Subject: Assembly cell for bushed bars, four a year

Hello,

We supply car makers and need an automated assembly cell. One operator now does this work at hand presses, and the quality wanders. We would take four cells a year at about EUR 90,000 each.

The main job is a polyamide bar, 370 x 30 x 12 mm, with two eyes 340 mm apart. Each eye takes a steel bush, 12 mm outside and 30 mm long, at 0.06 mm interference and about 500 N. The bar has two locating holes, 150 mm apart, for 6 mm pins. The operator loads bar and bushes by hand at a height of 1.0 to 1.25 m; the machine's share of the cycle may take 8 s. The handling must also carry later parts of 1.5 kg each, two at a time.

Beside it we want three sets of hand-loaded tooling, always ready. They seat rings on sleeves and drive clips into brackets with 4 mm walls, at up to 250 N. One fitter must be able to take out any set without disturbing the others, so a set may weigh 20 kg at most.

The cell gets 2.6 m of width and 1.7 m of depth, with everything moving, under a 2.7 m ceiling. Service doors may open into the aisle. Our lifting gear limits it to 650 kg. The hall is dry, and its temperature varies by 20 K. We provide 230 V single phase and air at 6 bar through G1/2. The 24 V supply is to be rated at 240 W.

Guarding must follow ISO 13855 and ISO 13857. Dangerous movement must stop within 0.15 s.

You build special machines, so we know that four cells won't pay for moulds or dies, and that your deburring tumbler takes only small parts.

Regards,
Production engineering

**Design reasoning**

**What the work asks for**

Two bushes pressed together need 2 x 500 = 1,000 N. The side jobs need 250 N. Each gripper must hold 1.5 x 9.81 = 15 N. Distances called y run back from the front faces of the main posts.

**1. Bring the bar to the press**

- A servo gantry could carry bushes sideways to a fixed bar. It needs two positioned axes, while this job has only fixed stops. At EUR 90,000 I choose pneumatic cylinders.
- A shuttle travels 300 between the loading table and the press. It halts 75 before its inner end, where two grippers pick the bushes. Fully in, it puts the bar under them.
- Moving time is 600/250 for the shuttle, 4 x 138/300 for the lift, and 0.6 s for jaws and stopper: 4.8 s.

**2. Press both bushes with one guided lift**

- A 50 mm bore gives 1,963 mm² x 0.6 = 1,178 N. The carrier, estimated at 40 kg, adds 390 N: 1,570 N in all. A 40 mm bore would give 754 + 390 = 1,144 N, too little reserve for scatter in the fit.
- The heads press 276 in front of the rod. Four 25 mm columns carry the moment, each through two ball bushings 91 apart. At 1,000 N a bushing sees 276,000/(4 x 91) = 758 N, and at full force 1,190 N. Its ratings are 980 N dynamic and 1,570 N static. Two columns would put 2,380 N on each bushing, so they lose.
- The platen is 20 mm aluminium. In steel it would weigh about 36 kg more.
- The bushes seat 138 down, 2 before the piston's end. That leaves travel for the spring of carrier and deck, estimated at 1.1 and still to be tested.

**3. Keep pressing force out of the grippers**

A hardened rest button in each head bracket bears on the bush's end. Force passes through bracket and carrier plate. The fingers' 120° vees only centre and carry. Pins in the nests stand 7 above the bar and guide the bushes into its eyes. Two rests between them carry 6 mm pins, 150 apart, for its locating holes.

**4. Support the shuttle under the press**

Two size-15 rails lie on the deck. The press point is 136 in front of the front carriages, so full force puts 1,570 x 456/320/2 = 1,120 N on each of these and lifts each rear one with 330 N. The driver block meets shock absorbers at both ends. At the halt, a 23 kg shuttle brings 0.7 J and the cylinder 482 N x 0.01 m = 4.8 J, against the absorber's 9 J.

**5. Close the front instead of watching it**

- A light curtain needs 2,000 x 0.15 = 300 mm before the nests. It would stand at y -251, in front of the table posts and in the loading area.
- Loading happens outside, so a fixed 8 mm polycarbonate pane closes the press. The shuttle passes through a tunnel 508 wide. A guard on the fixture plugs it with 4 mm gaps from the halt inward, and two safety switches confirm this.
- Shuttle travel needs both hands on hooded buttons. They are 248 from the tunnel's closing point; 1,600 x 0.15 asks for 240.

**6. Make each tooling set a plate**

Three 15 mm aluminium plates each carry a clamp, a press and a cross punch. Their 25 mm bores give 295 N. Both punches work against one hardened anvil, so the force closes within the plate. A set weighs about 15 kg; the bare plate in steel would weigh 27 kg. Four M6 screws lock it in its tracks. Once these, its plug and its air hose are off, it moves sideways and leaves through a front door.

**7. Bolt the frame**

The 80 x 80 T-slot profile has about 1,900 mm² of metal, or 5.1 kg/m. The frame uses 30 m of it: 155 kg. Steel tube of 80 x 80 x 4 weighs 9.2 kg/m, or 278 kg, and would take the cell to about 700 kg. It would also need machining after welding.

**Force needed and available**

- Lift, upward: 390 + 2 x 15 = 420 N of weight; 990 N available.
- Lift, pressing: 1,000 N; 1,570 N available.
- Shuttle: 23 kg x 2 m/s² = 46 N, and about 25 N of friction; 415 N on its weaker side.
- Gripper: 15 N; an estimated 57 N a jaw at the fingertips holds 2 x 57 x 0.25 = 28 N. That allows 28/1.5 - 9.81 = 8.9 m/s² when the lift brakes on its way down.
- Tooling cylinders: 250 N; 295 N available.

**Making four a year**

- Profiles: 6063, sawn, drilled, tapped and anodised. Screws and slots replace welding fixtures.
- Plates, blocks and housings: 6061, milled from stock. Gripper fingers are 7075.
- Sockets and bush spacers: 6061, turned.
- Guide columns: hardened shaft, cut off, faced and tapped.
- Foot plates: S235, laser cut and tapped. Mounting plates for valves and electrics: 6 mm 5052, made the same way.
- Nests and pads: acetal, milled, so they don't mark the work.
- Anvils and punches: O1, hardened, because clips wear them.
- Covers: 2 mm 5052, laser cut, folded where needed, and powder coated. Large folded blanks are deburred by hand; the small column caps go in the tumbler.
- Clear guards: polycarbonate, routed flat.
- Bought: cylinders, grippers, rails, bushings, valves, energy chains, cabinet, controls and fasteners.

**Cables and hoses**

Apart from its supply lead, mains stays in the cabinet and its main switch; the field has only 24 V. Leads leave through the cabinet's floor, most of them into a tray. Roof leads rise in a rear duct. Two chains feed the carrier and a small one feeds the fixture. Separate safety valves let the rack's tools work on while the operator loads the press.

**Order of assembly**

1. Stand the posts on their feet and hang the rails from the bottom up, with panels and slot nuts in turn.
2. Build the tooling rack, lower it in and screw on its cover.
3. Lower in the deck with shuttle, tunnel and columns.
4. Thread the carrier onto the columns, then fit panes, top plate and lift cylinder.
5. Fit valves, buttons and front pane, then the green covers.
6. Hang the cabinet, lay cables and hoses, and test.

For service the front pane unscrews over the tunnel. Guide columns draw upward to free the bushings. Screws in polycarbonate stay free of thread lock, which cracks it.

**Check against the brief**

- Width 2.6 m: met, 2,337 over columns and cabinet vents. The open cabinet door reaches about 500 further.
- Depth 1.7 m: met, about 1,500 from the chain loop, shuttle out, to the main switch's knob.
- Ceiling 2.7 m: met, 2,416.
- Loading height: met, the bar lies at 1,137.
- Cell mass 650 kg: estimated at 580 kg, to be weighed.
- Tooling set 20 kg: about 15 kg, to be weighed.
- Taking out one set with the others in place: laid out for it, to be tried. A set moves about 100 sideways, the third 125, into a door field at least 200 wide.
- Pressing 2 x 500 N, clips 250 N: met by calculation.
- Parts of 1.5 kg: held at rest by calculation. The rod lock's braking is to be measured; above 8.9 m/s² they need fingers that reach under them.
- Rings 250 N: the cylinders give 295 N, but the third set is to be tested. Its ring seat lies 55 off the plate, so the rib's two M5 threads in acetal see 295 x 55/6/2 = 1,350 N each.
- 8 s cycle: to be tested; valve delays come on top of 4.8 s.
- 230 V, 240 W, 6 bar, G1/2: met. The single-phase supply gives 24 V x 10 A = 240 W, the air service unit is G1/2, and all forces are reckoned at 6 bar.
- Stopping in 0.15 s, and with it ISO 13855: to be tested. The buttons' distance allows only 0.155 s, and the rack's doors, 246 before the nearest yoke, 0.154 s.
- Temperature, 20 K: to be tested. The tunnel's walls grow 42e-6 x 640 x 20 = 0.54 more than the deck between their end screws. Holes of 5.5 would allow 0.5, so the deck's are 5.8 here and allow 0.8.
- ISO 13857: met at the tunnel's gaps (4 asks for 2, and the grippers stay at least 26 behind the guard), over the tooling rack and on the way from below to the fingers; missed on the way from below to the carrier's rear plate. With an open top, an arm could reach the rack's tools over the rear rail, 1,865 up; a folded sheet covers it. Its widest gap, 4.8 at the side rail's rounded edge, asks for 10 to the tools, which lie over 300 lower. Windows in the deck under the fixture would save 2 kg, but leave about 630 to the fingers against 850, so the deck has none. The nearest way left starts at its hose slots and folds round the fixture plate's rear edge: 565 + 15 + 510 = 1,090. But at the halt the carrier's rear plate comes down to 27 above that edge, only 565 + 15 + 27 = 607 away. Before release a fixed sheet, 4 above the fixture plate, must close the opening behind it; the model still lacks this sheet.
- EUR 90,000: not costed; parts and hours must be priced first. Pneumatic axes, standard profile and the absence of moulds serve it.

One more hazard is still open. With the shuttle out, the small chain's loop stands 240 beyond the table's front edge, toward the operator. It needs a trough that covers it there, which isn't in the model yet. The front pane bends by an estimated 11 to 13 under a 100 N push; the grippers are 51 behind it, so 38 remain.

design.py (build123d, millimetres) builds the pieces and their assembly, and ends with product, the parts list, where each made piece names the folder of its shop programs. Its other words: bodies: what moves as one, the first standing still; joins: how the copies of a body hold; joints: a tree, each at 0 in the pose drawn; holds_by: the pair that keeps a setting, or hand, or load; stops: copies that meet at the end of a range; loops: pins that close a linkage; couples: gears, screws, belts and cables; cables: drawn only; order: each copy with the way it comes from, and how far; show: about six seconds of the product at work; carries: the load of its use; yearly: how many are made in a year; spec: the ratings, loads, sizes and flows of such a product; drives: what moves each axis; tools: tool points with their payload; unit: two parts of one bought reducer or screw. Part 1 of 5:

FILE: design.py
"""Automated assembly cell: a four-column pneumatic lift with two gripper heads, a shuttle fixture and three tooling plates in a T-slot frame."""

import math
from collections import defaultdict
from functools import cache

from build123d import *


UP, DOWN, RIGHT, LEFT, BACK, FRONT = (0, 0, 1), (0, 0, -1), (1, 0, 0), (-1, 0, 0), (0, 1, 0), (0, -1, 0)
SIDES = (-1, 1)

# Metric threads: coarse pitch, clearance hole, counterbore, socket head (across, key), button head (across, high, key), thin nut (flats, high)
PITCH = {3: 0.5, 4: 0.7, 5: 0.8, 6: 1, 8: 1.25, 10: 1.5, 16: 2}
CLEAR = {3: 3.4, 4: 4.5, 5: 5.5, 6: 6.6, 8: 9, 10: 11}
COUNTERBORE = {4: 8, 5: 10, 6: 11, 8: 15}
CAP_HEAD = {3: (5.5, 2.5), 4: (7, 3), 5: (8.5, 4), 6: (10, 5), 8: (13, 6), 10: (16, 8)}
BUTTON_HEAD = {5: (9.5, 2.75, 3), 6: (10.5, 3.3, 4), 8: (14, 4.4, 5)}
THIN_NUT = {8: (13, 4), 10: (16, 5), 12: (18, 6), 14: (21, 7), 16: (24, 8)}
TAPPING_D, TAPPING_PILOT, LEAD_IN = 4.2, 3.3, 0.8
PRESS_FIT, SLIP_FIT, REAM_STOCK = 0.02, 0.02, 0.2  # reamed under and over the size of an m6 pin; what the drill leaves
DIAMOND_SHANK, DIAMOND_HEAD, DIAMOND_LAND, DIAMOND_WAIST = (8, 8), (5.98, 8), 0.8, 4.8  # the second pin of a pair that stands far apart
EDGE_BREAK = 0.3  # on cut edges

# T-slot profile, 40 mm series with slot 8
GRID, POST = 40, 80
SLOT_W, SLOT_LIP, SLOT_ROOM, SLOT_SHOULDER, SLOT_DEPTH = 8.2, 4.3, 20, 8, 12.5
PROFILE_R, PROFILE_WALL, CORE_D, CORE_THREAD, KEY_HOLE = 4, 2.3, 6.8, 27, 7
CONNECTOR = (16, 17, 2.5)  # the steel plate that spreads a connector screw's pull over the slot's lips

# Frame: the centre lines of posts and rails
X_LEG, X_RACK, X_PRESS = -1640, -1400, 440
Y_TABLE, Y_FRONT, Y_REAR = -200, 40, 640
Y_MID = (Y_FRONT + Y_REAR) / 2
Y_INNER = (Y_FRONT + GRID / 2, Y_REAR - GRID / 2)  # the inner slots of the front and rear rails
Z_POST, Z_TABLE, Z_TOP = 40, 1012, 1950
Z_BASE, Z_DECK_RAIL, Z_SILL, Z_SERVICE, Z_HEAD = 170, 835, 980, 1065, 1825
Z_ROOF = Z_TOP - GRID
Z_RACK_BASE = Z_BASE + POST
X_TOOLING = (-1195, -955, -645)
Z_TRACK_RAILS = (1040, 1590)
X_TABLE_STUB, X_UPRIGHT = 248, 245
STUB_CLEAR = 30  # the table stubs' cores are opened past the key hole
FOOT_PLATE, FOOT_PLATE_T, FOOT_D, FOOT_H = 140, 12, 80, 18

# Green sheet: corner columns, top band, rear cable ducts, panels
SHEET_T, SHEET_R = 2, 2
COLUMN_W, COLUMN_Y, COLUMN_CHAMFER, COLUMN_FLANGE = 120, (-20, 140), 30, 28
Z_COLUMN, Z_BAND = (82, 2068), (1968, 2070)
COLUMN_SCREW_U, COLUMN_SCREW_Z = 18, (325, 825, 1325, 1825)
X_COLUMNS = (X_LEG + GRID, X_PRESS + GRID)
RIGHT_COLUMN_BOLTS = [(Y_FRONT + s * GRID / 2, z) for s in SIDES for z in (200, 1050, 1900)]
LEFT_COLUMN_BOLTS = [(Y_FRONT + s * GRID / 2, z + s * GRID / 2) for s in SIDES for z in (Z_SERVICE, Z_ROOF)]
BAND_CHAMFER, BAND_KEY_HOLE = 22, 16
X_SPACERS, SPACER = (X_RACK, -220, 220), (100, 78, Z_BAND[0] - Z_TOP)
DUCT_W, DUCT_D, DUCT_LIP, Z_DUCT = 130, 230, 28, (80, 1920)
X_DUCTS = (X_RACK + GRID / 2, GRID / 2 - X_PRESS, X_PRESS - GRID / 2)
DUCT_BOLT_Z, DUCT_SCREW_Y, DUCT_SCREW_Z = (120, 520, 920, 1320, 1720), DUCT_D / 2 - 19, (170, 670, 1170, 1670)
PANE_T, PANEL_BITE, GASKET_SQUEEZE = 4, 7, 0.18  # the squeeze is a share of each lip
PRESS_CLEAR, SIDE_CLEAR = 2 * X_PRESS - POST, Y_REAR - Y_FRONT - POST
LOW_CLEAR, HIGH_CLEAR, RACK_CLEAR = Z_DECK_RAIL - Z_BASE - POST, Z_ROOF - Z_DECK_RAIL - POST, Z_HEAD - Z_SILL - POST
OPENINGS = {  # clear width, clear height and thickness of what fills each field of the frame
    "Front panel": (-X_PRESS - X_RACK - POST, Z_SILL - Z_BASE - POST, SHEET_T),
    "Side panel": (SIDE_CLEAR, LOW_CLEAR, SHEET_T),
    "Rear panel": (PRESS_CLEAR, LOW_CLEAR, SHEET_T),
    "Rack end panel": (SIDE_CLEAR, Z_SILL - Z_RACK_BASE - POST, SHEET_T),
    "Rack rear panel": (-X_PRESS - X_RACK - POST, Z_SILL - Z_RACK_BASE - POST, SHEET_T),
    "Side pane": (SIDE_CLEAR, HIGH_CLEAR, PANE_T),
    "Rear pane": (PRESS_CLEAR, HIGH_CLEAR, PANE_T),
    "End pane": (SIDE_CLEAR, RACK_CLEAR, PANE_T),
    "Narrow pane": (X_TOOLING[0] - X_RACK - 1.5 * GRID, RACK_CLEAR, PANE_T),
    "Middle pane": (X_TOOLING[1] - X_TOOLING[0] - GRID, RACK_CLEAR, PANE_T),
    "Wide pane": (X_TOOLING[2] - X_TOOLING[1] - GRID, RACK_CLEAR, PANE_T),
}

# The rack's four front panes are doors
GUARD_T, GUARD_GAP, Z_GUARD, GUARD_SWING = 6, 2, (Z_SILL + Z_HEAD) / 2, 100
LATCH_V, KNOB, KNOB_INSET = -30, (32, 30), 45  # switch and knob lie below the tooling plates' plugs
DOOR_STOP, DOOR_STOP_V, DOOR_STOP_GAP = (22, 22, 20), 355, 0.5
LEAF, LEAF_BOLT, KNUCKLE_D, GUARD_HINGES = (28, 6, 44), 13, 10, (-275, 125)
GUARD_SWITCH, GUARD_SWITCH_BOLT, ACTUATOR, ACTUATOR_BOLT = (22, 18, 80), 30, (20, 8, 50), 16

# A folded sheet closes the rack's top, so that no arm reaches over its rails
RACK_COVER_X, RACK_COVER_Y = (X_RACK + GRID + GUARD_GAP, -X_PRESS - GRID - GUARD_GAP), (Y_INNER[0] - 15, Y_INNER[1] + 15)
RACK_COVER_FLANGE, X_COVER_BOLTS = 20, (-1290, -920, -550)  # the screws keep clear of the rails' key holes

# Deck and guide columns
Z_DECK, DECK_T, DECK_X, DECK_LIP_X, DECK_LIP_Y = 1000, 20, 395, 220, -280
Y_DECK_SHOULDER, DECK_WING = -10, SIDE_CLEAR - 10  # the deck carries the front pane, and closes the floor out to the side panes
X_GUIDE, GUIDE_INSET, GUIDE_D, GUIDE_THREAD = 348, 235, 25, 25
GUIDES = [(s * X_GUIDE, Y_MID + t * GUIDE_INSET) for s in SIDES for t in SIDES]
DECK_STUBS = [(s * X_GUIDE, y) for s in SIDES for y in Y_INNER]
TABLE_STUBS = [(s * X_TABLE_STUB, Y_TABLE - GRID / 2) for s in SIDES]
SOCKET_D, SOCKET_H, SOCKET_BORE, SOCKET_SEAT = 45, 55, 36, 4
DECK_HOSE_SLOT, X_HOSE_SLOT, Y_HOSE_SLOT = (40, 120), 75, -40
X_SENSOR_BOXES, Y_SENSOR_BOX, SENSOR_BOX = (-114, 38), -263, (130, 30, 22)
SENSOR_BOX_BOLTS = [(s * 57, 0) for s in SIDES]

# The work is a PA6 bar 370 x 30 x 12 with two holes for the work rests' pins, and two eyes that take a steel bush each, 0.06 tight, with about 500 N
WORK_BUSH_D, WORK_BUSH_L = 12, 30

# Shuttle: two size-15 profile rails and an ISO 15552 cylinder of 32 mm bore
SHUTTLE_STROKE, SHUTTLE_PICK = 300, 75  # out, bar and bushes are loaded over the table; at the stopper the bushes lie under the heads; in, the bar does
X_RAIL, RAIL_W, RAIL_L, RAIL_PITCH, Y_RAIL, RAIL_SINK = 150, 15, 840, 60, 210, 5.3
RAIL_BOLTS = [(0, (k + 0.5) * RAIL_PITCH - RAIL_L / 2) for k in range(RAIL_L // RAIL_PITCH)]
CARRIAGE, CARRIAGE_THREAD, CARRIAGE_BOLTS = (34, 61, 28), 5, [(s * 13, t * 13) for s in SIDES for t in SIDES]
CARRIAGES = [(s * X_RAIL, y) for s in SIDES for y in (200, 520)]
RAIL_PINS, RAIL_PIN_H = [(-X_RAIL - RAIL_W / 2 - 3, Y_RAIL + s * 360) for s in SIDES], 3  # the left rail lies against two pins
RISER_H, RISER_SINK = 28, 7  # the slide clears the cylinder by 4, too little for a finger, and the carrier stops 25 over the fixture
Z_SLIDE, SLIDE, Y_SLIDE = Z_DECK + DECK_T + CARRIAGE[2] + RISER_H, (360, 440, 20), 360
Z_FIXTURE, FIXTURE = Z_SLIDE + SLIDE[2], (500, 630, 15)
FIXTURE_BOLTS = [(s * 100, Y_MID + t * 140) for s in SIDES for t in SIDES]
FIXTURE_DOWELS, PIN_COLLAR, PIN_SINK = [(0, Y_MID + t * 160) for t in SIDES], (10, 2), 0.2  # a round pin and a diamond pin
DIAMOND_SEAT = DIAMOND_SHANK[1] + PIN_SINK
SHUTTLE_CYLINDER = dict(bore=32, square=47, rod=12, thread=10, fine=1.25, spigot=30, bolts=32.5, screw=6, cap=26, piston=42, lock=0, nose=26, stroke=SHUTTLE_STROKE, halts=[SHUTTLE_PICK])
Y_SHUTTLE_NOSE, SHUTTLE_AXIS_H, Y_DRIVER = 174, 28, 550
CYLINDER_FOOT, CYLINDER_FOOT_BOLT = (70, 52, 12), 28
DRIVER, DRIVER_BOLT = (160, 54, 20), 40
X_SLIDE_DAMPER, DAMPER_BLOCK, DAMPER_BLOCK_BOLT, DAMPER_STANDOFF = -66, (44, 44, 16), 15, 20
DAMPER_D, DAMPER_PITCH, SLIDE_DAMPER_L, LIFT_DAMPER_L = 14, 1.5, 70, 145
X_STOPPER, Z_STOPPER_FACE, STOPPER_PIN, STOPPER_FLAT, STOPPER_SUNK = 66, Z_DECK + DECK_T + 15, 20, 8, 1
STOPPER_DAMPER_D, STOPPER_DAMPER_PITCH, STOPPER_DAMPER_L, STOPPER_STANDOFF = 12, 1, 55, 6  # it rides in the driver block and meets the stopper's pin
STOPPER = dict(bore=32, square=47, length=65, spigot=30, bolts=32.5, piston=14, stroke=20)
REST_BUTTON, REST_SHANK = (10, 6), 6  # DIN 6321, form A
NEST, NEST_BOLT, NEST_SINK, NEST_PIN, NEST_PIN_L = (40, 30, 26), 13, 12, 6, 60
WORK_REST, WORK_REST_BOLT, X_WORK_REST = (100, 24, NEST[2]), 35, 75
SENSOR_D, SENSOR_L, X_FIXTURE_SENSOR = 12, 50, 138

# Lift: an ISO 15552 cylinder of 50 mm bore with a rod lock carries the platen on four columns
LIFT_DOWN, LIFT_UP = 140, 180
LIFT_SEATED = LIFT_DOWN - 2  # the bushes seat before the piston does: the rest of the stroke takes up the spring of carrier and deck
LIFT_CYLINDER = dict(bore=50, square=64, rod=20, thread=16, fine=1.5, spigot=40, bolts=46.5, screw=8, cap=35, piston=36, lock=120, nose=41, stroke=LIFT_DOWN + LIFT_UP, halts=[])
TOP_PLATE, GUIDE_PLAY = (760, 590, 25), 0.05
Z_TOP_PLATE = Z_ROOF - GRID - TOP_PLATE[2]
TOP_PLATE_BOLTS = [(x, y) for x in (-300, -110, 110, 300) for y in Y_INNER]
TOP_PLATE_EYES = [(s * 80, Y_MID + t * 45) for s in SIDES for t in SIDES]  # threads for lifting eyes
TRANSMITTER, TRANSMITTER_AT = (12, 14, 186), 160  # it reads the lift from its bottom to 20 over zero
Z_GUIDE = (Z_DECK + DECK_T - SOCKET_SEAT + SOCKET_H - SOCKET_BORE, Z_TOP_PLATE + TOP_PLATE[2] + 5)
Z_PLATEN, PLATEN, PLATEN_WINDOW = 1460, (770, 530, 20), (400, 130)
HOUSING, HOUSING_H, HOUSING_FLANGE, HOUSING_BOLT, BUSH_D, BUSH_L, GUIDE_CLEAR = 50, 68, (70, 60, 10), 19, 40, 59, 27
BUSH_PLAY = 0.1  # endwise
BUSH_SPACER, BUSH_SPACER_CHAMFER = (BUSH_D - 0.03, 32), 0.5  # it holds a corner's two bushings apart, against the heads' tilting moment
BUSH_SEAT = BUSH_L + BUSH_PLAY + (BUSH_SPACER[1] - PLATEN[2]) / 2
CARRIER, CARRIER_INSET = (574, 184, 12), 249
CARRIER_WINDOW, X_CARRIER_WINDOW, CARRIER_WINDOW_H, WINDOW_R = (182, 90), 145, 92, 15
X_CHEEK, CHEEK_WINDOWS = 272, ((-178, 94), (0, 200), (178, 94))
CHEEK = (2 * CARRIER_INSET - CARRIER[2], *CARRIER[1:])
CARRIER_TOP_BOLTS, CHEEK_TOP_BOLTS, CHEEK_END_BOLTS = (-255, -60, 60, 255), (-160, 0, 160), (20, 156)
X_CARRIER_DOWEL, CARRIER_DOWEL_SEAT = 205, 12  # a round pin and a diamond pin
RIB, RIB_INSET, RIB_CHAMFER, RIB_BOLTS = (660, 83, 15), 97.5, 18, (-305, -50, 50, 305)
RIB_SLOT, X_RIB_SLOT, RIB_SLOT_H = (176, 26), 177, 38
BRIDGE, BRIDGE_BOLT = (110, 2 * RIB_INSET - RIB[2], 25), 35
GUSSET, GUSSET_NOSE, GUSSET_FLAT, GUSSET_EYE, GUSSET_BOLTS = (150, RIB[1], 12), 12, 20, (112, 44, 28), (60, 130)
LIFT_DAMPERS = [(s * 300, Y_MID - s * RIB_INSET) for s in SIDES]
LIFT_COUPLING = dict(thread=16, fine=1.5, across=35, body=55, neck=23, stud=22, socket=24)
SHUTTLE_COUPLING = dict(thread=10, fine=1.25, across=22, body=35, neck=10, stud=16, socket=17)

# Heads: parallel grippers of size 40 on the carrier's front plate
X_HEAD, Z_GRIPPER, GRIPPER, JAW_STROKE = 170, 1345, (40, 26, 40), 6
GRIPPER_BOLTS, GRIPPER_DOWELS = ([(s * k * 5.5, z) for k, z in zip(SIDES, (14, 34))] for s in (1, -1))
JAW_BOLTS, JAW_X, JAW_T, JAW_DROP, PINION_D = (-3.5, -9.5), (8, 18), 12, 13, 8
HEAD_BRACKET, HEAD_BRACKET_ENDS, HEAD_BRACKET_BOLTS, HEAD_BRACKET_DOWELS = (8, 22), (-55, 113), (-47, 103), (-29, 82)  # thick, wide; heights from the gripper's underside
FINGER_T, FINGER_W, FINGER_L, FINGER_TIP_X, FINGER_TIP_H, FINGER_LIP, FINGER_VEE, INSIDE_R = 16, 6, 53, 9, 12, (1.5, 11.5, 15), 120, 5.5
Z_PUSHER = Z_FIXTURE + FIXTURE[2] + NEST[2] + WORK_BUSH_L + LIFT_SEATED - Z_GRIPPER  # it comes to rest on the seated bush
NOSE_REACH, NOSE_ENDS = 29, (Z_PUSHER + REST_BUTTON[1], -JAW_DROP - 2)  # the bracket's nose carries the pusher between the fingers
X_THROTTLE, Z_THROTTLE, THROTTLE, THROTTLE_BOLT = 120, 1437, (56, 24, 26), 22
Y_CARRIER_FACE = Y_MID - CARRIER_INSET - CARRIER[2] / 2
HOSE_CLIP, HOSE_PITCH, HOSE_CLIP_BOLT = (26, 34, 8), 14, 9
Y_HEAD, Y_HOSES = Y_CARRIER_FACE - HEAD_BRACKET[0] - GRIPPER[1] / 2, Y_CARRIER_FACE - 19
NESTS = [(s * X_HEAD, Y_HEAD + y) for s in SIDES for y in (0, SHUTTLE_PICK)]  # the front ones carry the bar, the rear ones the bushes

# Energy chains: links in the fixed leg, pivots in the bend, links in the moving leg; how many of each leg roll into the bend; two that stay in it; the two brackets' lengths
LIFT_CHAIN = dict(width=100, height=35, pitch=50, fixed=5, bend=5, moving=13, rolling=(2, 2), closing=(6, 8), ends=(50, 40))
SHUTTLE_CHAIN = dict(width=36, height=22, pitch=37, fixed=4, bend=6, moving=9, rolling=(0, 5), closing=(7, 9), ends=(56, 56))
X_LIFT_CHAIN, Y_LIFT_CHAIN, CHAIN_FOOT, CHAIN_FOOT_BOLT, CHAIN_WALL = 208, 400, 28, 30, 4
X_SHUTTLE_CHAIN, Y_SHUTTLE_CHAIN, CHAIN_END_BOLTS = 210, -160, (28, 46)
FIXTURE_EYE, FIXTURE_EYE_AT = 18, (X_SHUTTLE_CHAIN, 110)

# A fixed clear pane closes the press's front. The shuttle passes it in a clear tunnel, which the fixture guard plugs from the stopper inward
TUNNEL_T, TUNNEL_GAP, Y_TUNNEL = 12, 4, (-70, 35)  # the gap keeps a finger tip out, to ISO 13857
X_TUNNEL, Z_TUNNEL = FIXTURE[0] / 2 + TUNNEL_GAP, 1185  # its inside; a bush that only stands on the bar passes too
X_DECK_GUARD, DECK_GUARD_BOLTS, TUNNEL_ROOF_BOLTS, DECK_GUARD_THREAD = X_TUNNEL + TUNNEL_T / 2, (-50, 130, 590), (-50, 15), 18
DECK_GUARD_HOLE = 5.8  # ISO 273 coarse for M5, as the walls grow more than the deck
ROOF_EAR, Y_ROOF_EAR = 20, 3
FIXTURE_GUARD_BOLTS, CHAIN_WINDOW_GAP = (-210, -26, 158), 3
FRONT_PANE_T, FRONT_PANE_PLAY, FRONT_PANE_HEADROOM = 8, 0.4, 6  # it comes off over the tunnel's screw heads
FRONT_PANE_HOLE, PANE_SCREW_L, PANE_WASHER = 10.5, 20, (16, 1.6)  # the holes leave the pane room to grow
PANE_POST_BOLTS = [(s * (X_PRESS - GRID / 2), z) for s in SIDES for z in (1060, 1420, 1780)]
PANE_RAIL_BOLTS = [(s * 200, Z_ROOF - GRID / 2) for s in SIDES]
SAFETY_SWITCH_L, SAFETY_SWITCH_GAP, X_SAFETY_SWITCH = 70, 1, 108
Y_SAFETY_SWITCH = Y_SLIDE + SLIDE[1] / 2 - SHUTTLE_PICK - SENSOR_D / 2  # the slide's rear end just covers both switches at the stopper

# Roof: valve bracket, valve terminal, signal tower
BRACKET_W, BRACKET_H, BRACKET_T, BRACKET_R, Y_BRACKET = 174, 365, 5, 7.5, 255
BRACKET_WING, BRACKET_WING_TOP, BRACKET_WING_START, BRACKET_FOOT, BRACKET_FOOT_W = 150, 30, 18, 45, 148
BRACKET_BOLTS, BRACKET_EYE, BRACKET_EYE_H = [(s * 50, -28) for s in SIDES], 40, 138
TERMINAL, TERMINAL_H = (130, 110, 76), 275
TERMINAL_BOLTS = [(s * 52, t * 42) for s in SIDES for t in SIDES]
X_TOWER, TOWER_D, TOWER_BODY, TOWER_LENS = 362, 60, 115, 60

# Tooling plates: sizes along and up the plate, from its middle. On the right face two punches drive home the clips that were started by hand in a bracket,
# which hangs on the anvil's two pins. On the left a pad seats a ring on a flanged sleeve, which hangs in the rear nest rib; the next sleeve waits in the front ribs.
TOOLING, Z_TOOLING = (510, 470, 15), sum(Z_TRACK_RAILS) / 2
TRACK, TRACK_REBATE, TRACK_PLAY, TRACK_GRIP, TRACK_BOLTS, TRACK_LOCKS, LOCK_INSET = (TOOLING[0], GRID, 35), 15, 0.3, 10, (-200, 0, 200), (-150, 150), 8
TRACK_DOWELS = (-230, 230)  # a round pin and a diamond pin: the plate hangs on them before it is locked
HAND_SLOT, HAND_SLOTS = (76, 44), ((-160, 125), (-160, -168), (70, -168))
SPARE_THREADS = ((-45, -140), (-45, -185), (-215, 175))
UNIT, UNIT_YOKE, UNIT_GAP, UNIT_STROKE, UNIT_GUIDE = (92, 64, 42), (88, 12, 38), 2, 25, 33
UNIT_BOLTS = [(s * 18, y) for s in SIDES for y in (12, 52)]
PUNCH_SHOULDER, PUNCH_TIP, PUNCH_STUD, PUNCH_RELIEF, PUNCH_FLATS, PUNCH_R, WORK_GAP = (16, 20), (8, 25), (8, 12), (6.2, 2.5), 13, 1, 3  # the tools would stop 3 short, so they bear with full force on a wall of 4
ANVIL, ANVIL_AT, ANVIL_BOLTS = (36, 56, 40), (-10, -93), ((-10, -19), (10, -19))
ANVIL_PINS, ANVIL_PIN_D, ANVIL_PIN_DEPTH, ANVIL_PIN_DRILL = ((-10, 8), (10, 33)), 4, 12, 3.7  # along and off the plate
PAD, PAD_BOLT = (70, 36, 10), 20
NEST_RIB, NEST_RIB_BOLT, NEST_RIB_NOTCH, NEST_RIB_SEAT = (100, 88, 12), 20, 40, 55
SHORT_RIB_H, SHORT_RIB_NOTCH = 44, 24  # its seat lies on the axis of a clamp that is screwed flat to the plate
CLAMP_RISER = (60, UNIT[1], NEST_RIB_SEAT - UNIT[2] / 2)  # it brings the third clamp's axis out to the tall rib's seat
NEST_RIBS = ((-160, -100), (-160, -60), (-160, -20), (70, -3))
VALVE_BLOCK, VALVE_BLOCK_AT, VALVE_BLOCK_BOLTS = (120, 80, 64), (130, 155), [(s * 52, s * 32) for s in SIDES]
PLUG, PLUG_AT, PLUG_BOLTS = (44, 92, 88), (-85, 147), [(0, s * 40) for s in SIDES]
SLEEVE_SENSOR_AT, BRACKET_SENSOR_AT, SENSOR_PROUD = (NEST_RIBS[-1][0], -25), (-42, -63), 1
HOSE_HOLE_AT, HOSE_HOLE, LEAD_HOLE_AT, LEAD_HOLE = (160, 60), 22, (-75, -30), 13

# Control cabinet, air supply, guarding
CABINET, Y_CABINET, Z_CABINET, CABINET_WALL, CABINET_STANDOFF, DOOR_T = (500, 1600, 260), 630, 1130, 1.5, 9, 20
CABINET_BOLTS = ((420, Z_HEAD + GRID / 2), (420, Z_SILL - GRID / 2), (Y_REAR + GRID / 2, Z_HEAD + GRID / 2), (Y_REAR + GRID / 2, 420))
DOOR_HINGES, HINGE_PIN, DOOR_SWING = (-650, 0, 650), 6, 120
VENT, VENT_CUT, VENTS, VENT_BOLT = 150, 122, ((-50, 607), (-50, -600)), 68
BACKPLATE, BACKPLATE_STANDOFF, BACKPLATE_BOLTS = (440, 1480, 6), 16.5, [(s * 200, t * 660) for s in SIDES for t in SIDES]
BACKPLATE_HOLE = 10  # ISO 273 coarse for M8, as the cabinet's bosses lie far apart
DIN_L, DIN_U, DIN_ROWS, DIN_BOLTS = 340, -30, (520, 230, -60, -430), (-155, 0, 155)  # EN 60715 top-hat rail 35 x 7.5
TRUNK, TRUNK_U, TRUNK_BOLTS, TRUNK_SLOT = (40, 1200, 60), 180, (-500, 0, 500), 12
GLAND_ROWS, GLAND_PLATE = (110, 155), 8
GLANDS = [(34 * k - 204, GLAND_ROWS[0]) for k in range(13)] + [(u, GLAND_ROWS[1]) for u in (-187, 85)]
DEVICES = {  # row, place along the rail, width, height, depth
    "Mains breaker": (0, -150, 36, 90, 70), "Power supply": (0, -70, 60, 125, 125), "Fuse module": (0, 10, 36, 90, 80),
    "Controller": (1, -135, 110, 100, 75), "Input module": (1, -42, 70, 100, 75), "Output module": (1, 104, 70, 100, 75),
    "Safety relay": (2, -150, 67.5, 100, 115), "Contactor": (2, -80, 45, 70, 75), "Terminal strip": (3, -30, 280, 100, 58),
}
AIR_PLATE, AIR_PLATE_AT, AIR_UNIT, AIR_UNIT_BOLTS = (300, 240, 6), (155, 380), (220, 62, 62), [(s * 82, 45) for s in SIDES]
AIR_PLATE_BOLTS = [(y, z) for y in (Y_FRONT - GRID / 2, Y_FRONT + GRID / 2) for z in (280, 480)]
VALVE_PLATE, Z_VALVE_PLATE, HOOD_W, HOOD_D = (530, 380, 6), 595, 420, 120
VALVE_PLATE_BOLTS, HOOD_SCREWS = ([(s * X_UPRIGHT, t * z) for s in SIDES for t in SIDES] for z in (120, 160))
MANIFOLD, MANIFOLD_BOLTS = (260, 100, 70), [(s * 122, t * 40) for s in SIDES for t in SIDES]
SAFETY_VALVES, SAFETY_VALVES_AT, SAFETY_VALVES_BOLTS = (220, 70, 80), (-30, -125), [(s * 102, t * 25) for s in SIDES for t in SIDES]
BUTTON_HOOD, Y_BUTTON_HOOD, BUTTON_HOOD_BOLT = (POST, 86, 125), -115, 28  # clear, and open to the outside only
BUTTON_BOX, BUTTON_PITCH, BUTTON_BOX_BOLTS = (70, 140, 50), 32, [(s * GRID / 2, -s * 60) for s in SIDES]
TRAY_X, TRAY_Y, TRAY_Z = (-1300, X_PRESS + GRID), (425, 598), (70, 108)
TRAY_BOLTS = [(s * X_PRESS + k * GRID / 2, y) for s in SIDES for k, y in zip(SIDES, (437, 553))]
STANDOFF_L, STANDOFF_STUD, Z_BOND = Z_BASE - GRID - TRAY_Z[0] - SHEET_T, 10, 200
ISOLATOR, ISOLATOR_BOLTS, ISOLATOR_V, REAR_STOP_V = (90, 120, 70), [(s * 35, s * 50) for s in SIDES], 420, 130


# ---------------------------------------------------------------- features

def at(origin, z=UP, x=None):
    """A place whose z axis points along z."""
    return Location(Plane(origin, x_dir=x or (BACK if abs(Vector(z).X) > 0.9 else RIGHT), z_dir=z))


def level(points, z):
    return [(x, y, z) for x, y in points]


def square(pitch):
    return [(s * pitch / 2, t * pitch / 2) for s in SIDES for t in SIDES]


def about(centres, points):
    return [(cx + x, cy + y) for cx, cy in centres for x, y in points]


def block(x, y, z, mode=Mode.ADD):
    """A box between the limits given for each axis."""
    with Locations((min(x), min(y), min(z))):
        Box(abs(x[1] - x[0]), abs(y[1] - y[0]), abs(z[1] - z[0]), align=Align.MIN, mode=mode)


def boss(points, way, d, height, mode=Mode.ADD):
    with Locations(*[at(p, way) for p in points]):
        Cylinder(d / 2, height, align=(Align.CENTER, Align.CENTER, Align.MIN), mode=mode)


def holes(points, face, d, depth):
    """Holes that go in at points, on a face that looks along `face`."""
    boss(points, -Vector(face), d, depth, Mode.SUBTRACT)


def seats(points, face, d, depth):
    """Bores that locate something, with a lead-in."""
    holes(points, face, d, depth)
    with Locations(*[at(p, -Vector(face)) for p in points]):
        Cone(d / 2 + LEAD_IN, d / 2, LEAD_IN, align=(Align.CENTER, Align.CENTER, Align.MIN), mode=Mode.SUBTRACT)


def counterbored(points, face, m, depth, sink):
    holes(points, face, CLEAR[m], depth)
    holes(points, face, COUNTERBORE[m], sink)


def drilled(points, face, d, depth):
    """Blind holes that end in the drill's point."""
    holes(points, face, d, depth)
    with Locations(*[at(Vector(p) - Vector(face) * depth, -Vector(face)) for p in points]):
        Cone(d / 2, 0, d / 2 / math.tan(math.radians(59)), align=(Align.CENTER, Align.CENTER, Align.MIN), mode=Mode.SUBTRACT)


def tapped(points, face, m, depth):
    """Blind threads: the tap drill goes three pitches deeper."""
    holes(points, face, m, depth)
    drilled(points, face, round(m - PITCH[m] + 0.01, 1), depth + 3 * PITCH[m])


def reamed(points, face, d, depth):
    """Blind holes for pins: the reamer stops short of the drill's point."""
    holes(points, face, d, depth)
    drilled(points, face, round(d - REAM_STOCK, 1), depth + 0.5)


def thread(points, face, m, depth, pitch=None, male=False):
    """The entries under "threads" for threads that go in at points."""
    return [{"male": male, "d": m, "pitch": pitch or PITCH[m], "from": list(p), "to": list(Vector(p) - Vector(face) * depth)} for p in points]


def slab(size, radius=0, centre=(0, 0)):
    with BuildSketch() as outline:
        with Locations(centre):
            RectangleRounded(size[0], size[1], radius) if radius else Rectangle(size[0], size[1])
    return outline.sketch


def strip(points, t=SHEET_T, r=SHEET_R):
    """The section of a folded sheet, from the corners of its middle line."""
    with BuildSketch() as section:
        with BuildLine():
            FilletPolyline(*points, radius=r + t / 2)
        trace(line_width=t)
    return section.sketch


def cut_edges(part, t=SHEET_T):
    """The edges along the outline of a folded sheet, on both of its faces."""
    rims = [face for face in part.faces().filter_by(GeomType.PLANE) if face.area < t * face.outer_wire().length / 2]
    return [edge for face in rims for edge in face.edges() if abs(edge.length - t) > 0.01]


def turned(points):
    with BuildSketch(Plane.XZ) as half:
        Polygon(*points, align=None)
    return half.sketch


def hexagon(flats, z=0):
    with BuildSketch(Plane.XY.offset(z)) as outline:
        RegularPolygon(flats / 2, 6, major_radius=False)
    return outline.sketch


# ---------------------------------------------------------------- frame

def quarter_turns(points):
    return [[(x * c - y * s, x * s + y * c) for x, y in points] for c, s in ((1, 0), (0, 1), (-1, 0), (0, -1))]


def cores(size):
    return square(GRID) if size == POST else [(0, 0)]


def profile_outline(size):
    """The extruded section: its outline (x, y and, at the corners, a radius) and its hollows."""
    half, floor = size / 2, SLOT_ROOM / 2 - (SLOT_DEPTH - SLOT_SHOULDER)
    flank = [(SLOT_W / 2, 0), (SLOT_W / 2, SLOT_LIP), (SLOT_ROOM / 2, SLOT_LIP), (SLOT_ROOM / 2, SLOT_SHOULDER), (floor, SLOT_DEPTH)]
    slot = [(-u, d) for u, d in flank] + flank[::-1]
    side = [(half - d, c + u) for c in sorted({y for _, y in cores(size)}) for u, d in slot] + [(half, half)]
    outline = [(*p, PROFILE_R) if p is turn[-1] else p for turn in quarter_turns(side) for p in turn]
    near, far = half - GRID / 2 + SLOT_ROOM / 2 + PROFILE_WALL, half - PROFILE_WALL
    hollows = quarter_turns([(near, near), (far, near), (far, far - 1.5), (far - 1.5, far), (near, far)])
    if size == POST:
        neck, hub = GRID / 2 - SLOT_ROOM / 2 - PROFILE_WALL, SLOT_DEPTH
        arm = [(hub, -hub), (half - 13.8, -hub), (half - 9, -neck), (far, -neck), (far, neck), (half - 9, neck), (half - 13.8, hub)]
        hollows.append([p for turn in quarter_turns(arm) for p in turn])
    return outline, hollows


@cache
def profile_section(size):
    outline, hollows = profile_outline(size)
    with BuildSketch() as section:
        Polygon(*[p[:2] for p in outline], align=None)
        fillet([v for v in section.vertices() if min(abs(v.X), abs(v.Y)) > size / 2 - 0.01], PROFILE_R)
        for hollow in hollows:
            Polygon(*hollow, align=None, mode=Mode.SUBTRACT)
        with Locations(*cores(size)):
            Circle(CORE_D / 2, mode=Mode.SUBTRACT)
    return section.sketch


MEMBERS = []


class Member:
    """A length of profile in the frame. ends: where it hangs in another member's slots, on connector plates and button screws in its tapped cores."""

    def __init__(self, piece, size, start, way, length, ends=(0, 1), across=None, diagonals=SIDES):
        self.piece, self.size, self.length, self.ends, self.way, self.diagonals = piece, size, length, ends, Vector(way), diagonals
        self.place, self.beyond = at(start, way, across or {UP: RIGHT, RIGHT: BACK, BACK: UP}[way]), []
        MEMBERS.append(self)

    def connectors(self, end):
        """Where the screw heads bear: two cores on a diagonal."""
        seat = SLOT_LIP + CONNECTOR[2]
        return [(x, y, self.length + seat if end else -seat) for x, y in cores(self.size) if x * y * self.diagonals[end] >= 0]

    def sees(self, other, spot):
        """A point of another member, in this one's coordinates."""
        return (self.place.inverse() * other.place * Pos(spot)).position

    def holds(self, other, spot):
        p = self.sees(other, spot)
        return max(abs(p.X), abs(p.Y)) < self.size / 2 and 0 < p.Z < self.length

    def key_holes(self):
        """Where the key passes through this member to the screw heads that lie in its slots, and to those of the members beyond it."""
        heads = [(other, head) for other in MEMBERS for end in other.ends for head in other.connectors(end) if self.holds(other, head)]
        heads += [(other, head) for other in self.beyond for head in other.connectors(0)]
        spots = [[round(v, 3) for v in self.sees(other, head)] for other, head in heads]
        return [((self.size / 2, y, z), RIGHT) if abs(x) > abs(y) else ((x, self.size / 2, z), BACK) for x, y, z in spots]


def post(piece, x, y, low=Z_POST, high=Z_TOP, size=POST, ends=()):
    return Member(piece, size, (x, y, low), UP, high - low, ends)


def rail_x(piece, x0, x1, y, z, ends=(0, 1)):
    return Member(piece, POST, (x0 + GRID, y, z), RIGHT, x1 - x0 - POST, ends, FRONT if y == Y_REAR else BACK)


def rail_y(piece, x, y0, y1, z, diagonals=SIDES):
    return Member(piece, POST, (x, y0 + GRID, z), BACK, y1 - y0 - POST, diagonals=diagonals)


LEG = post("Corner leg", X_LEG, Y_FRONT, high=Z_BASE + GRID)
RACK_POST = post("Rack post front", X_RACK, Y_FRONT, low=Z_BASE + GRID, ends=(0,))
RACK_POST_REAR = post("Rack post rear", X_RACK, Y_REAR)
FRONT_POSTS = [post(f"Press post front {side}", s * X_PRESS, Y_FRONT) for s, side in zip(SIDES, ("left", "right"))]
REAR_POSTS = [post(f"Press post rear {side}", s * X_PRESS, Y_REAR) for s, side in zip(SIDES, ("left", "right"))]
TABLE_POSTS = [post(f"Table post {side}", s * X_PRESS, Y_TABLE, high=Z_TABLE) for s, side in zip(SIDES, ("left", "right"))]
LONG_RAIL = rail_x("Long base rail", X_LEG, -X_PRESS, Y_FRONT, Z_BASE)
RACK_BASE_RAIL = rail_x("Rack base rail", X_RACK, -X_PRESS, Y_REAR, Z_RACK_BASE)
RACK_RAILS = [rail_x("Rack rail", X_RACK, -X_PRESS, y, z) for z in (Z_SILL, Z_HEAD) for y in (Y_FRONT, Y_REAR)]
RACK_SIDES = [rail_y("Side rail", X_RACK, Y_FRONT, Y_REAR, z) for z in (Z_RACK_BASE, Z_SILL, Z_HEAD)]
SERVICE_LINKS = [rail_x("Link", X_LEG, X_RACK, Y_FRONT, z, ends=(1,)) for z in (Z_SERVICE, Z_ROOF)]
PRESS_SIDES = {z: [rail_y("Side rail", s * X_PRESS, Y_FRONT, Y_REAR, z) for s in SIDES] for z in (Z_BASE, Z_DECK_RAIL, Z_ROOF)}
# The table's links are tightened first, and leave two cores free: through these a long key reaches the side rails' front screws
TABLE_LINKS = [rail_y("Link", s * X_PRESS, Y_TABLE, Y_FRONT, z, (1, 1)) for z in (Z_BASE, Z_DECK_RAIL) for s in SIDES]
for table_post, *side_rails in zip(TABLE_POSTS, PRESS_SIDES[Z_BASE], PRESS_SIDES[Z_DECK_RAIL]):
    table_post.beyond = side_rails
TABLE_BASE_RAIL, ROOF_RAIL, ROOF_RAIL_REAR = (rail_x("Press rail", -X_PRESS, X_PRESS, y, z) for y, z in ((Y_TABLE, Z_BASE), (Y_FRONT, Z_ROOF), (Y_REAR, Z_ROOF)))
TABLE_RAIL = rail_x("Table rail", -X_PRESS, X_PRESS, Y_TABLE, Z_DECK_RAIL)
DECK_RAIL = rail_x("Deck rail front", -X_PRESS, X_PRESS, Y_FRONT, Z_DECK_RAIL)
DECK_RAIL_REAR = rail_x("Deck rail rear", -X_PRESS, X_PRESS, Y_REAR, Z_DECK_RAIL)
BASE_RAIL_REAR = rail_x("Base rail rear", -X_PRESS, X_PRESS, Y_REAR, Z_BASE)
UPRIGHTS = [post("Upright", s * X_UPRIGHT, Y_INNER[1], Z_BASE + GRID, Z_DECK_RAIL - GRID, GRID, (0, 1)) for s in SIDES]
STUBS = {p: post("Table stub" if p in TABLE_STUBS else "Deck stub", *p, Z_DECK_RAIL + GRID, Z_DECK, GRID, (0,)) for p in DECK_STUBS + TABLE_STUBS}
TABLE_BARS = [Member("Table bar", GRID, (x, Y_TABLE - GRID / 2, Z_DECK - GRID / 2), RIGHT, X_PRESS - X_TABLE_STUB - 1.5 * GRID) for x in (GRID - X_PRESS, X_TABLE_STUB + GRID / 2)]
MULLIONS = {x: [post("Mullion", x, y, Z_SILL + GRID, Z_HEAD - GRID, GRID, (0, 1)) for y in Y_INNER] for x in X_TOOLING}
TRACK_RAILS = {x: [Member("Track rail", GRID, (x, Y_FRONT + GRID, z), BACK, SIDE_CLEAR) for z in Z_TRACK_RAILS] for x in X_TOOLING}


def member(piece):
    return next(m for m in MEMBERS if m.piece == piece)


def profile(piece, top_tapped=True, top_clear=0):
    """Sawn to length, tapped M8 in the cores, and drilled across for the key."""
    bar = member(piece)
    with BuildPart() as p:
        extrude(profile_section(bar.size), bar.length, dir=UP)
        holes(level(cores(bar.size), 0), DOWN, 8, CORE_THREAD)
        if top_tapped:
            holes(level(cores(bar.size), bar.length), UP, 8, CORE_THREAD + top_clear)
        if top_clear:
            holes(level(cores(bar.size), bar.length), UP, CLEAR[8], top_clear)
        for face in (RIGHT, BACK):
            if spots := sorted({spot for spot, way in bar.key_holes() if way == face}):
                holes(spots, face, KEY_HOLE, bar.size)
    return p.part


def make_corner_leg():
    return profile("Corner leg", top_tapped=False)


def make_rack_post_front():
    return profile("Rack post front")


def make_rack_post_rear():
    return profile("Rack post rear", top_tapped=False)


def make_press_post_front_left():
    return profile("Press post front left", top_tapped=False)


def make_press_post_front_right():
    return profile("Press post front right", top_tapped=False)


def make_press_post_rear_left():
    return profile("Press post rear left", top_tapped=False)


def make_press_post_rear_right():
    return profile("Press post rear right", top_tapped=False)


def make_table_post_left():
    return profile("Table post left", top_tapped=False)


def make_table_post_right():
    return profile("Table post right", top_tapped=False)


def make_long_base_rail():
    return profile("Long base rail")


def make_rack_base_rail():
    return profile("Rack base rail")


def make_rack_rail():
    return profile("Rack rail")


def make_side_rail():
    return profile("Side rail")


def make_link():
    return profile("Link")


def make_press_rail():
    return profile("Press rail")


def make_table_rail():
    return profile("Table rail")


def make_deck_rail_front():
    return profile("Deck rail front")


def make_deck_rail_rear():
    return profile("Deck rail rear")


def make_base_rail_rear():
    return profile("Base rail rear")


def make_upright():
    return profile("Upright")


def make_deck_stub():
    return profile("Deck stub")


def make_table_bar():
    return profile("Table bar")


def make_mullion():
    return profile("Mullion")


def make_track_rail():
    return profile("Track rail")


def make_table_stub():
    return profile("Table stub", top_clear=STUB_CLEAR)


def make_foot_plate():
    with BuildPart() as p:
        extrude(slab((FOOT_PLATE, FOOT_PLATE), 8), FOOT_PLATE_T)
        holes(level(cores(POST), FOOT_PLATE_T), UP, CLEAR[8], FOOT_PLATE_T)
        holes(level(square(FOOT_PLATE - 32), FOOT_PLATE_T), UP, CLEAR[10], FOOT_PLATE_T)  # for floor anchors
        holes([(0, 0, FOOT_PLATE_T)], UP, 16, FOOT_PLATE_T)
    return p.part


# ---------------------------------------------------------------- green sheet and glazing

HALF_T = SHEET_T / 2
COLUMN_SHELL = [(0, COLUMN_Y[0] + HALF_T), (COLUMN_W - COLUMN_CHAMFER, COLUMN_Y[0] + HALF_T), (COLUMN_W - HALF_T, COLUMN_Y[0] + COLUMN_CHAMFER),
                (COLUMN_W - HALF_T, COLUMN_Y[1] - HALF_T), (0, COLUMN_Y[1] - HALF_T)]
COLUMN_BACK = [(COLUMN_FLANGE, COLUMN_Y[0] + 3 * HALF_T), (HALF_T, COLUMN_Y[0] + 3 * HALF_T), (HALF_T, COLUMN_Y[1] - 3 * HALF_T), (COLUMN_FLANGE, COLUMN_Y[1] - 3 * HALF_T)]
COLUMN_H, LEFT_BACK_Z = Z_COLUMN[1] - Z_COLUMN[0], Z_BASE + GRID + 2
BAND = [(Y_FRONT + GRID, HALF_T), (COLUMN_Y[0] + HALF_T, HALF_T), (COLUMN_Y[0] + HALF_T, Z_BAND[1] - Z_BAND[0] - BAND_CHAMFER),
        (COLUMN_Y[0] + BAND_CHAMFER, Z_BAND[1] - Z_BAND[0] - HALF_T), (Y_FRONT + GRID, Z_BAND[1] - Z_BAND[0] - HALF_T)]
BAND_X = (X_COLUMNS[0] + 0.5, X_COLUMNS[1] - 0.5)
BAND_BOLTS = [x + s * GRID / 2 for x in X_SPACERS for s in SIDES]
DUCT_HALF = [(3 * HALF_T - DUCT_W / 2, DUCT_LIP - DUCT_D / 2), (3 * HALF_T - DUCT_W / 2, HALF_T - DUCT_D / 2), (DUCT_W / 2 - HALF_T, HALF_T - DUCT_D / 2), (DUCT_W / 2 - HALF_T, DUCT_D / 2)]
HOOD = [(-VALVE_PLATE[0] / 2, -HALF_T), (HALF_T - HOOD_W / 2, -HALF_T), (HALF_T - HOOD_W / 2, HALF_T - HOOD_D),
        (HOOD_W / 2 - HALF_T, HALF_T - HOOD_D), (HOOD_W / 2 - HALF_T, -HALF_T), (VALVE_PLATE[0] / 2, -HALF_T)]


def column_screws(side, low, inset=0):
    """On the column's front (-1) or rear (1) face, in a piece whose foot stands at the height low."""
    return [(COLUMN_SCREW_U, COLUMN_Y[side > 0] - side * inset, z - low) for z in COLUMN_SCREW_Z]


def make_column_shell():
    with BuildPart() as p:
        extrude(strip(COLUMN_SHELL), COLUMN_H, dir=UP)
        chamfer(cut_edges(p.part), EDGE_BREAK)
        for s in SIDES:
            holes(column_screws(s, Z_COLUMN[0]), (0, s, 0), CLEAR[4], SHEET_T)
    return p.part


def make_column_cap():
    with BuildPart() as p:
        with BuildSketch():
            Polygon((0, COLUMN_Y[0]), (COLUMN_W - COLUMN_CHAMFER, COLUMN_Y[0]), (COLUMN_W, COLUMN_Y[0] + COLUMN_CHAMFER), (COLUMN_W, COLUMN_Y[1]), (0, COLUMN_Y[1]), align=None)
            fillet(vertices().filter_by_position(Axis.X, 1, COLUMN_W), SHEET_R + SHEET_T)
        extrude(amount=SHEET_T)
    return p.part


def column_back(length, bolts):
    with BuildPart() as p:
        extrude(strip(COLUMN_BACK), length, dir=UP)
        chamfer(cut_edges(p.part), EDGE_BREAK)
        holes([(0, y, z) for y, z in bolts], LEFT, CLEAR[8], SHEET_T)
        for s in SIDES:
            holes(column_screws(s, Z_COLUMN[0], SHEET_T), (0, s, 0), TAPPING_PILOT, SHEET_T)
    return p.part


def make_column_back_right():
    return column_back(COLUMN_H - 1, [(y, z - Z_COLUMN[0]) for y, z in RIGHT_COLUMN_BOLTS])

def make_column_back_left():
    """It hangs head down and ends above the corner leg."""
    return column_back(Z_COLUMN[1] - LEFT_BACK_Z, [(y, Z_COLUMN[1] - z) for y, z in LEFT_COLUMN_BOLTS])


def make_top_band():
    with BuildPart() as p:
        extrude(strip(BAND), BAND_X[1] - BAND_X[0], dir=UP)
        chamfer(cut_edges(p.part), EDGE_BREAK)
        holes([(Y_INNER[0], 0, x - BAND_X[0]) for x in BAND_BOLTS], FRONT, CLEAR[8], SHEET_T)
        holes([(Y_INNER[0], Z_BAND[1] - Z_BAND[0], x - BAND_X[0]) for x in BAND_BOLTS], BACK, BAND_KEY_HOLE, SHEET_T)
        chamfer([e for e in p.edges().filter_by(GeomType.CIRCLE) if abs(2 * e.radius - BAND_KEY_HOLE) < 0.01], EDGE_BREAK)
    return p.part


def make_band_spacer():
    with BuildPart() as p:
        extrude(slab(SPACER, 3), SPACER[2])
        holes([(s * GRID / 2, GRID / 2, SPACER[2]) for s in SIDES], UP, CLEAR[8], SPACER[2])
    return p.part


def make_duct_half():
    """Two of these, turned half round, make a cable duct."""
    with BuildPart() as p:
        extrude(strip(DUCT_HALF), Z_DUCT[1] - Z_DUCT[0], dir=UP)
        chamfer(cut_edges(p.part), EDGE_BREAK)
        holes([(0, -DUCT_D / 2, z) for z in DUCT_BOLT_Z], FRONT, CLEAR[6], SHEET_T)
        holes([(DUCT_W / 2, DUCT_SCREW_Y, z) for z in DUCT_SCREW_Z], RIGHT, CLEAR[4], SHEET_T)
        holes([(SHEET_T - DUCT_W / 2, -DUCT_SCREW_Y, z) for z in DUCT_SCREW_Z], LEFT, TAPPING_PILOT, SHEET_T)
    return p.part


def make_valve_hood():
    with BuildPart() as p:
        extrude(strip(HOOD), VALVE_PLATE[1], dir=UP)
        chamfer(cut_edges(p.part), EDGE_BREAK)
        holes([(x, 0, z + VALVE_PLATE[1] / 2) for x, z in VALVE_PLATE_BOLTS], BACK, 13, SHEET_T)  # it comes off over the plate's screw heads
        holes([(x, 0, z + VALVE_PLATE[1] / 2) for x, z in HOOD_SCREWS], BACK, CLEAR[5], SHEET_T)
    return p.part


TRAY = [(TRAY_Y[0] + HALF_T, TRAY_Z[1]), (TRAY_Y[0] + HALF_T, TRAY_Z[0] + HALF_T), (TRAY_Y[1] - HALF_T, TRAY_Z[0] + HALF_T), (TRAY_Y[1] - HALF_T, TRAY_Z[1])]


def make_cable_tray():
    with BuildPart() as p:
        extrude(strip(TRAY), TRAY_X[1] - TRAY_X[0], dir=UP)
        chamfer(cut_edges(p.part), EDGE_BREAK)
        holes([(y, TRAY_Z[0], x - TRAY_X[0]) for x, y in TRAY_BOLTS], FRONT, CLEAR[6], SHEET_T)
    return p.part


RACK_COVER = [(RACK_COVER_X[0] + HALF_T, RACK_COVER_FLANGE), (RACK_COVER_X[0] + HALF_T, HALF_T), (RACK_COVER_X[1] - HALF_T, HALF_T), (RACK_COVER_X[1] - HALF_T, RACK_COVER_FLANGE)]


def make_rack_cover():
    """Its two upright edges keep it stiff between the front and the rear rail."""
    with BuildPart() as p:
        extrude(strip(RACK_COVER), RACK_COVER_Y[1] - RACK_COVER_Y[0], dir=UP)
        chamfer(cut_edges(p.part), EDGE_BREAK)
        holes([(x, 0, RACK_COVER_Y[1] - y) for x in X_COVER_BOLTS for y in Y_INNER], FRONT, CLEAR[6], SHEET_T)
    return p.part


def make_valve_plate():
    with BuildPart() as p:
        extrude(slab(VALVE_PLATE, 4), VALVE_PLATE[2])
        holes(level(VALVE_PLATE_BOLTS, 0), DOWN, CLEAR[6], VALVE_PLATE[2])
        holes(level(MANIFOLD_BOLTS + about([SAFETY_VALVES_AT], SAFETY_VALVES_BOLTS) + HOOD_SCREWS, 0), DOWN, 5, VALVE_PLATE[2])
    return p.part


def make_air_plate():
    with BuildPart() as p:
        extrude(slab(AIR_PLATE, 6), AIR_PLATE[2])
        holes([(AIR_PLATE_AT[0] - y, z - AIR_PLATE_AT[1], 0) for y, z in AIR_PLATE_BOLTS], DOWN, CLEAR[6], AIR_PLATE[2])
        holes([(x - 30, y, 0) for x, y in AIR_UNIT_BOLTS], DOWN, 6, AIR_PLATE[2])
    return p.part


def make_backplate():
    with BuildPart() as p:
        extrude(slab(BACKPLATE, 6), BACKPLATE[2])
        holes(level(BACKPLATE_BOLTS, 0), DOWN, BACKPLATE_HOLE, BACKPLATE[2])
        holes([(DIN_U + u, v, 0) for v in DIN_ROWS for u in DIN_BOLTS] + [(TRUNK_U, v, 0) for v in TRUNK_BOLTS], DOWN, 5, BACKPLATE[2])
    return p.part


def panel(piece):
    w, h, t = OPENINGS[piece]
    with BuildPart() as p:
        extrude(slab((w + 2 * PANEL_BITE, h + 2 * PANEL_BITE), 3), t)
    return p.part


def make_front_panel():
    return panel("Front panel")


def make_side_panel():
    return panel("Side panel")


def make_rear_panel():
    return panel("Rear panel")


def make_rack_end_panel():
    return panel("Rack end panel")


def make_rack_rear_panel():
    return panel("Rack rear panel")


def make_side_pane():
    return panel("Side pane")


def make_rear_pane():
    return panel("Rear pane")


def make_end_pane():
    return panel("End pane")


def make_narrow_pane():
    return panel("Narrow pane")


def make_middle_pane():
    return panel("Middle pane")


def make_wide_pane():
    return panel("Wide pane")


LEAF_BOLTS = [(GRID / 2, v + s * LEAF_BOLT) for v in GUARD_HINGES for s in SIDES]


def actuator_place(width):
    return width - GUARD_GAP - 1 - ACTUATOR[0] / 2


def guard_door(field):
    """x runs from the hinges' axis."""
    width = OPENINGS[field][0]
    with BuildPart() as p:
        extrude(slab((width - 2 * GUARD_GAP, RACK_CLEAR - 4 * GUARD_GAP), 5, (width / 2, 0)), GUARD_T)
        latch = [(actuator_place(width), LATCH_V + s * ACTUATOR_BOLT) for s in SIDES] + [(width - KNOB_INSET, LATCH_V)]
        holes(level(LEAF_BOLTS + latch, 0), DOWN, CLEAR[5], GUARD_T)
    return p.part


def make_narrow_door():
    return guard_door("Narrow pane")


def make_middle_door():
    return guard_door("Middle pane")


def make_wide_door():
    return guard_door("Wide pane")


def make_front_pane():
    """Stands on the deck, before the front posts and the roof rail, and is centred by the tunnel's walls; y runs up from the deck."""
    foot, half, top = Z_DECK + DECK_T, X_TUNNEL + TUNNEL_T + FRONT_PANE_PLAY, Z_TUNNEL + TUNNEL_T + FRONT_PANE_HEADROOM
    with BuildPart() as p:
        with BuildSketch():
            Rectangle(2 * X_PRESS, Z_ROOF - foot, align=(Align.CENTER, Align.MIN))
            Rectangle(2 * half, top - foot, align=(Align.CENTER, Align.MIN), mode=Mode.SUBTRACT)
            fillet(vertices(), 4)
        extrude(amount=FRONT_PANE_T)
        holes([(x, z - foot, 0) for x, z in PANE_POST_BOLTS + PANE_RAIL_BOLTS], DOWN, FRONT_PANE_HOLE, FRONT_PANE_T)
    return p.part


def make_fixture_guard():
    """Stands on the fixture's front edge and fills the tunnel; the chain passes through its window. y runs up from the fixture's underside."""
    window = [SHUTTLE_CHAIN[size] + 2 * CHAIN_WINDOW_GAP for size in ("width", "height")]
    with BuildPart() as p:
        extrude(standing((FIXTURE[0], Z_TUNNEL - TUNNEL_GAP - Z_FIXTURE)), GUARD_T)
        extrude(slab(window, 4, (X_SHUTTLE_CHAIN, FIXTURE[2] + SHUTTLE_CHAIN_SEAT)), GUARD_T, mode=Mode.SUBTRACT)
        holes([(x, FIXTURE[2] / 2, 0) for x in FIXTURE_GUARD_BOLTS], DOWN, CLEAR[5], GUARD_T)
    return p.part


def make_deck_guard():
    """A wall of the tunnel. It runs on beside the fixture, so that no hand comes up from under it. x runs back, y up from the deck."""
    (mouth, end), low, high = Y_TUNNEL, Z_FIXTURE + FIXTURE[2] - Z_DECK - DECK_T, Z_TUNNEL - Z_DECK - DECK_T
    with BuildPart() as p:
        with BuildSketch():
            Polygon((mouth, 0), (Y_REAR, 0), (Y_REAR, low), (end, low), (end, high), (mouth, high), align=None)
            fillet(vertices(), 4)
        extrude(amount=TUNNEL_T)
        tapped([(x, 0, TUNNEL_T / 2) for x in DECK_GUARD_BOLTS], FRONT, 5, DECK_GUARD_THREAD)
        tapped([(x, high, TUNNEL_T / 2) for x in TUNNEL_ROOF_BOLTS], BACK, 5, DECK_GUARD_THREAD)
    return p.part


def on_deck_guards(bolts):
    return [(s * X_DECK_GUARD, y) for s in SIDES for y in bolts]


def make_tunnel_roof():
    """Its two ears back the front pane, should someone lean on it."""
    (mouth, end), half = Y_TUNNEL, X_TUNNEL + TUNNEL_T
    side = [(half, mouth), (half, Y_ROOF_EAR), (half + ROOF_EAR, Y_ROOF_EAR), (half + ROOF_EAR, end)]
    with BuildPart() as p:
        with BuildSketch():
            Polygon(*side, *[(-x, y) for x, y in side[::-1]], align=None)
            fillet(vertices(), 4)
        extrude(amount=TUNNEL_T)
        holes(level(on_deck_guards(TUNNEL_ROOF_BOLTS), 0), DOWN, CLEAR[5], TUNNEL_T)
    return p.part


# ---------------------------------------------------------------- deck and shuttle

def cylinder_length(c):
    return c["lock"] + 2 * c["cap"] + c["piston"] + c["stroke"]


def chain_span(c):
    """From the pivots of one leg to those of the other."""
    return c["pitch"] / math.tan(math.pi / 2 / c["bend"])


Y_CYLINDER_FEET = (Y_SHUTTLE_NOSE - cylinder_length(SHUTTLE_CYLINDER) - CYLINDER_FOOT[2] / 2, Y_SHUTTLE_NOSE + CYLINDER_FOOT[2] / 2)
Y_DAMPER_TIPS = (Y_DRIVER - SHUTTLE_STROKE, Y_DRIVER + DRIVER[2])
Y_DAMPER_BLOCKS = [y + s * (DAMPER_STANDOFF + DAMPER_BLOCK[2] / 2) for s, y in zip(SIDES, Y_DAMPER_TIPS)]
CYLINDER_FOOT_BOLTS = [(s * CYLINDER_FOOT_BOLT, y) for s in SIDES for y in Y_CYLINDER_FEET]
DAMPER_BLOCK_BOLTS = [(X_SLIDE_DAMPER + s * DAMPER_BLOCK_BOLT, y) for s in SIDES for y in Y_DAMPER_BLOCKS]
RAILS = [(s * X_RAIL, Y_RAIL) for s in SIDES]
SENSOR_BOXES = [(x, Y_SENSOR_BOX) for x in X_SENSOR_BOXES]
Y_SHUTTLE_CHAIN_ENDS = {"fixed": Y_SHUTTLE_CHAIN, "moving": Y_SHUTTLE_CHAIN + (SHUTTLE_CHAIN["moving"] - SHUTTLE_CHAIN["fixed"]) * SHUTTLE_CHAIN["pitch"]}
SHUTTLE_CHAIN_BOLTS = {end: [(X_SHUTTLE_CHAIN, y + step) for step in CHAIN_END_BOLTS] for end, y in Y_SHUTTLE_CHAIN_ENDS.items()}
DRIVER_BOLTS = [(s * DRIVER_BOLT, Y_DRIVER + DRIVER[2] / 2) for s in SIDES]
NEST_BOLTS, WORK_REST_BOLTS = [(s * NEST_BOLT, 0) for s in SIDES], [(s * WORK_REST_BOLT, 0) for s in SIDES]
WORK_RESTS = [(s * X_WORK_REST, Y_HEAD) for s in SIDES]
FIXTURE_SENSORS = [(s * X_FIXTURE_SENSOR, Y_HEAD) for s in SIDES]
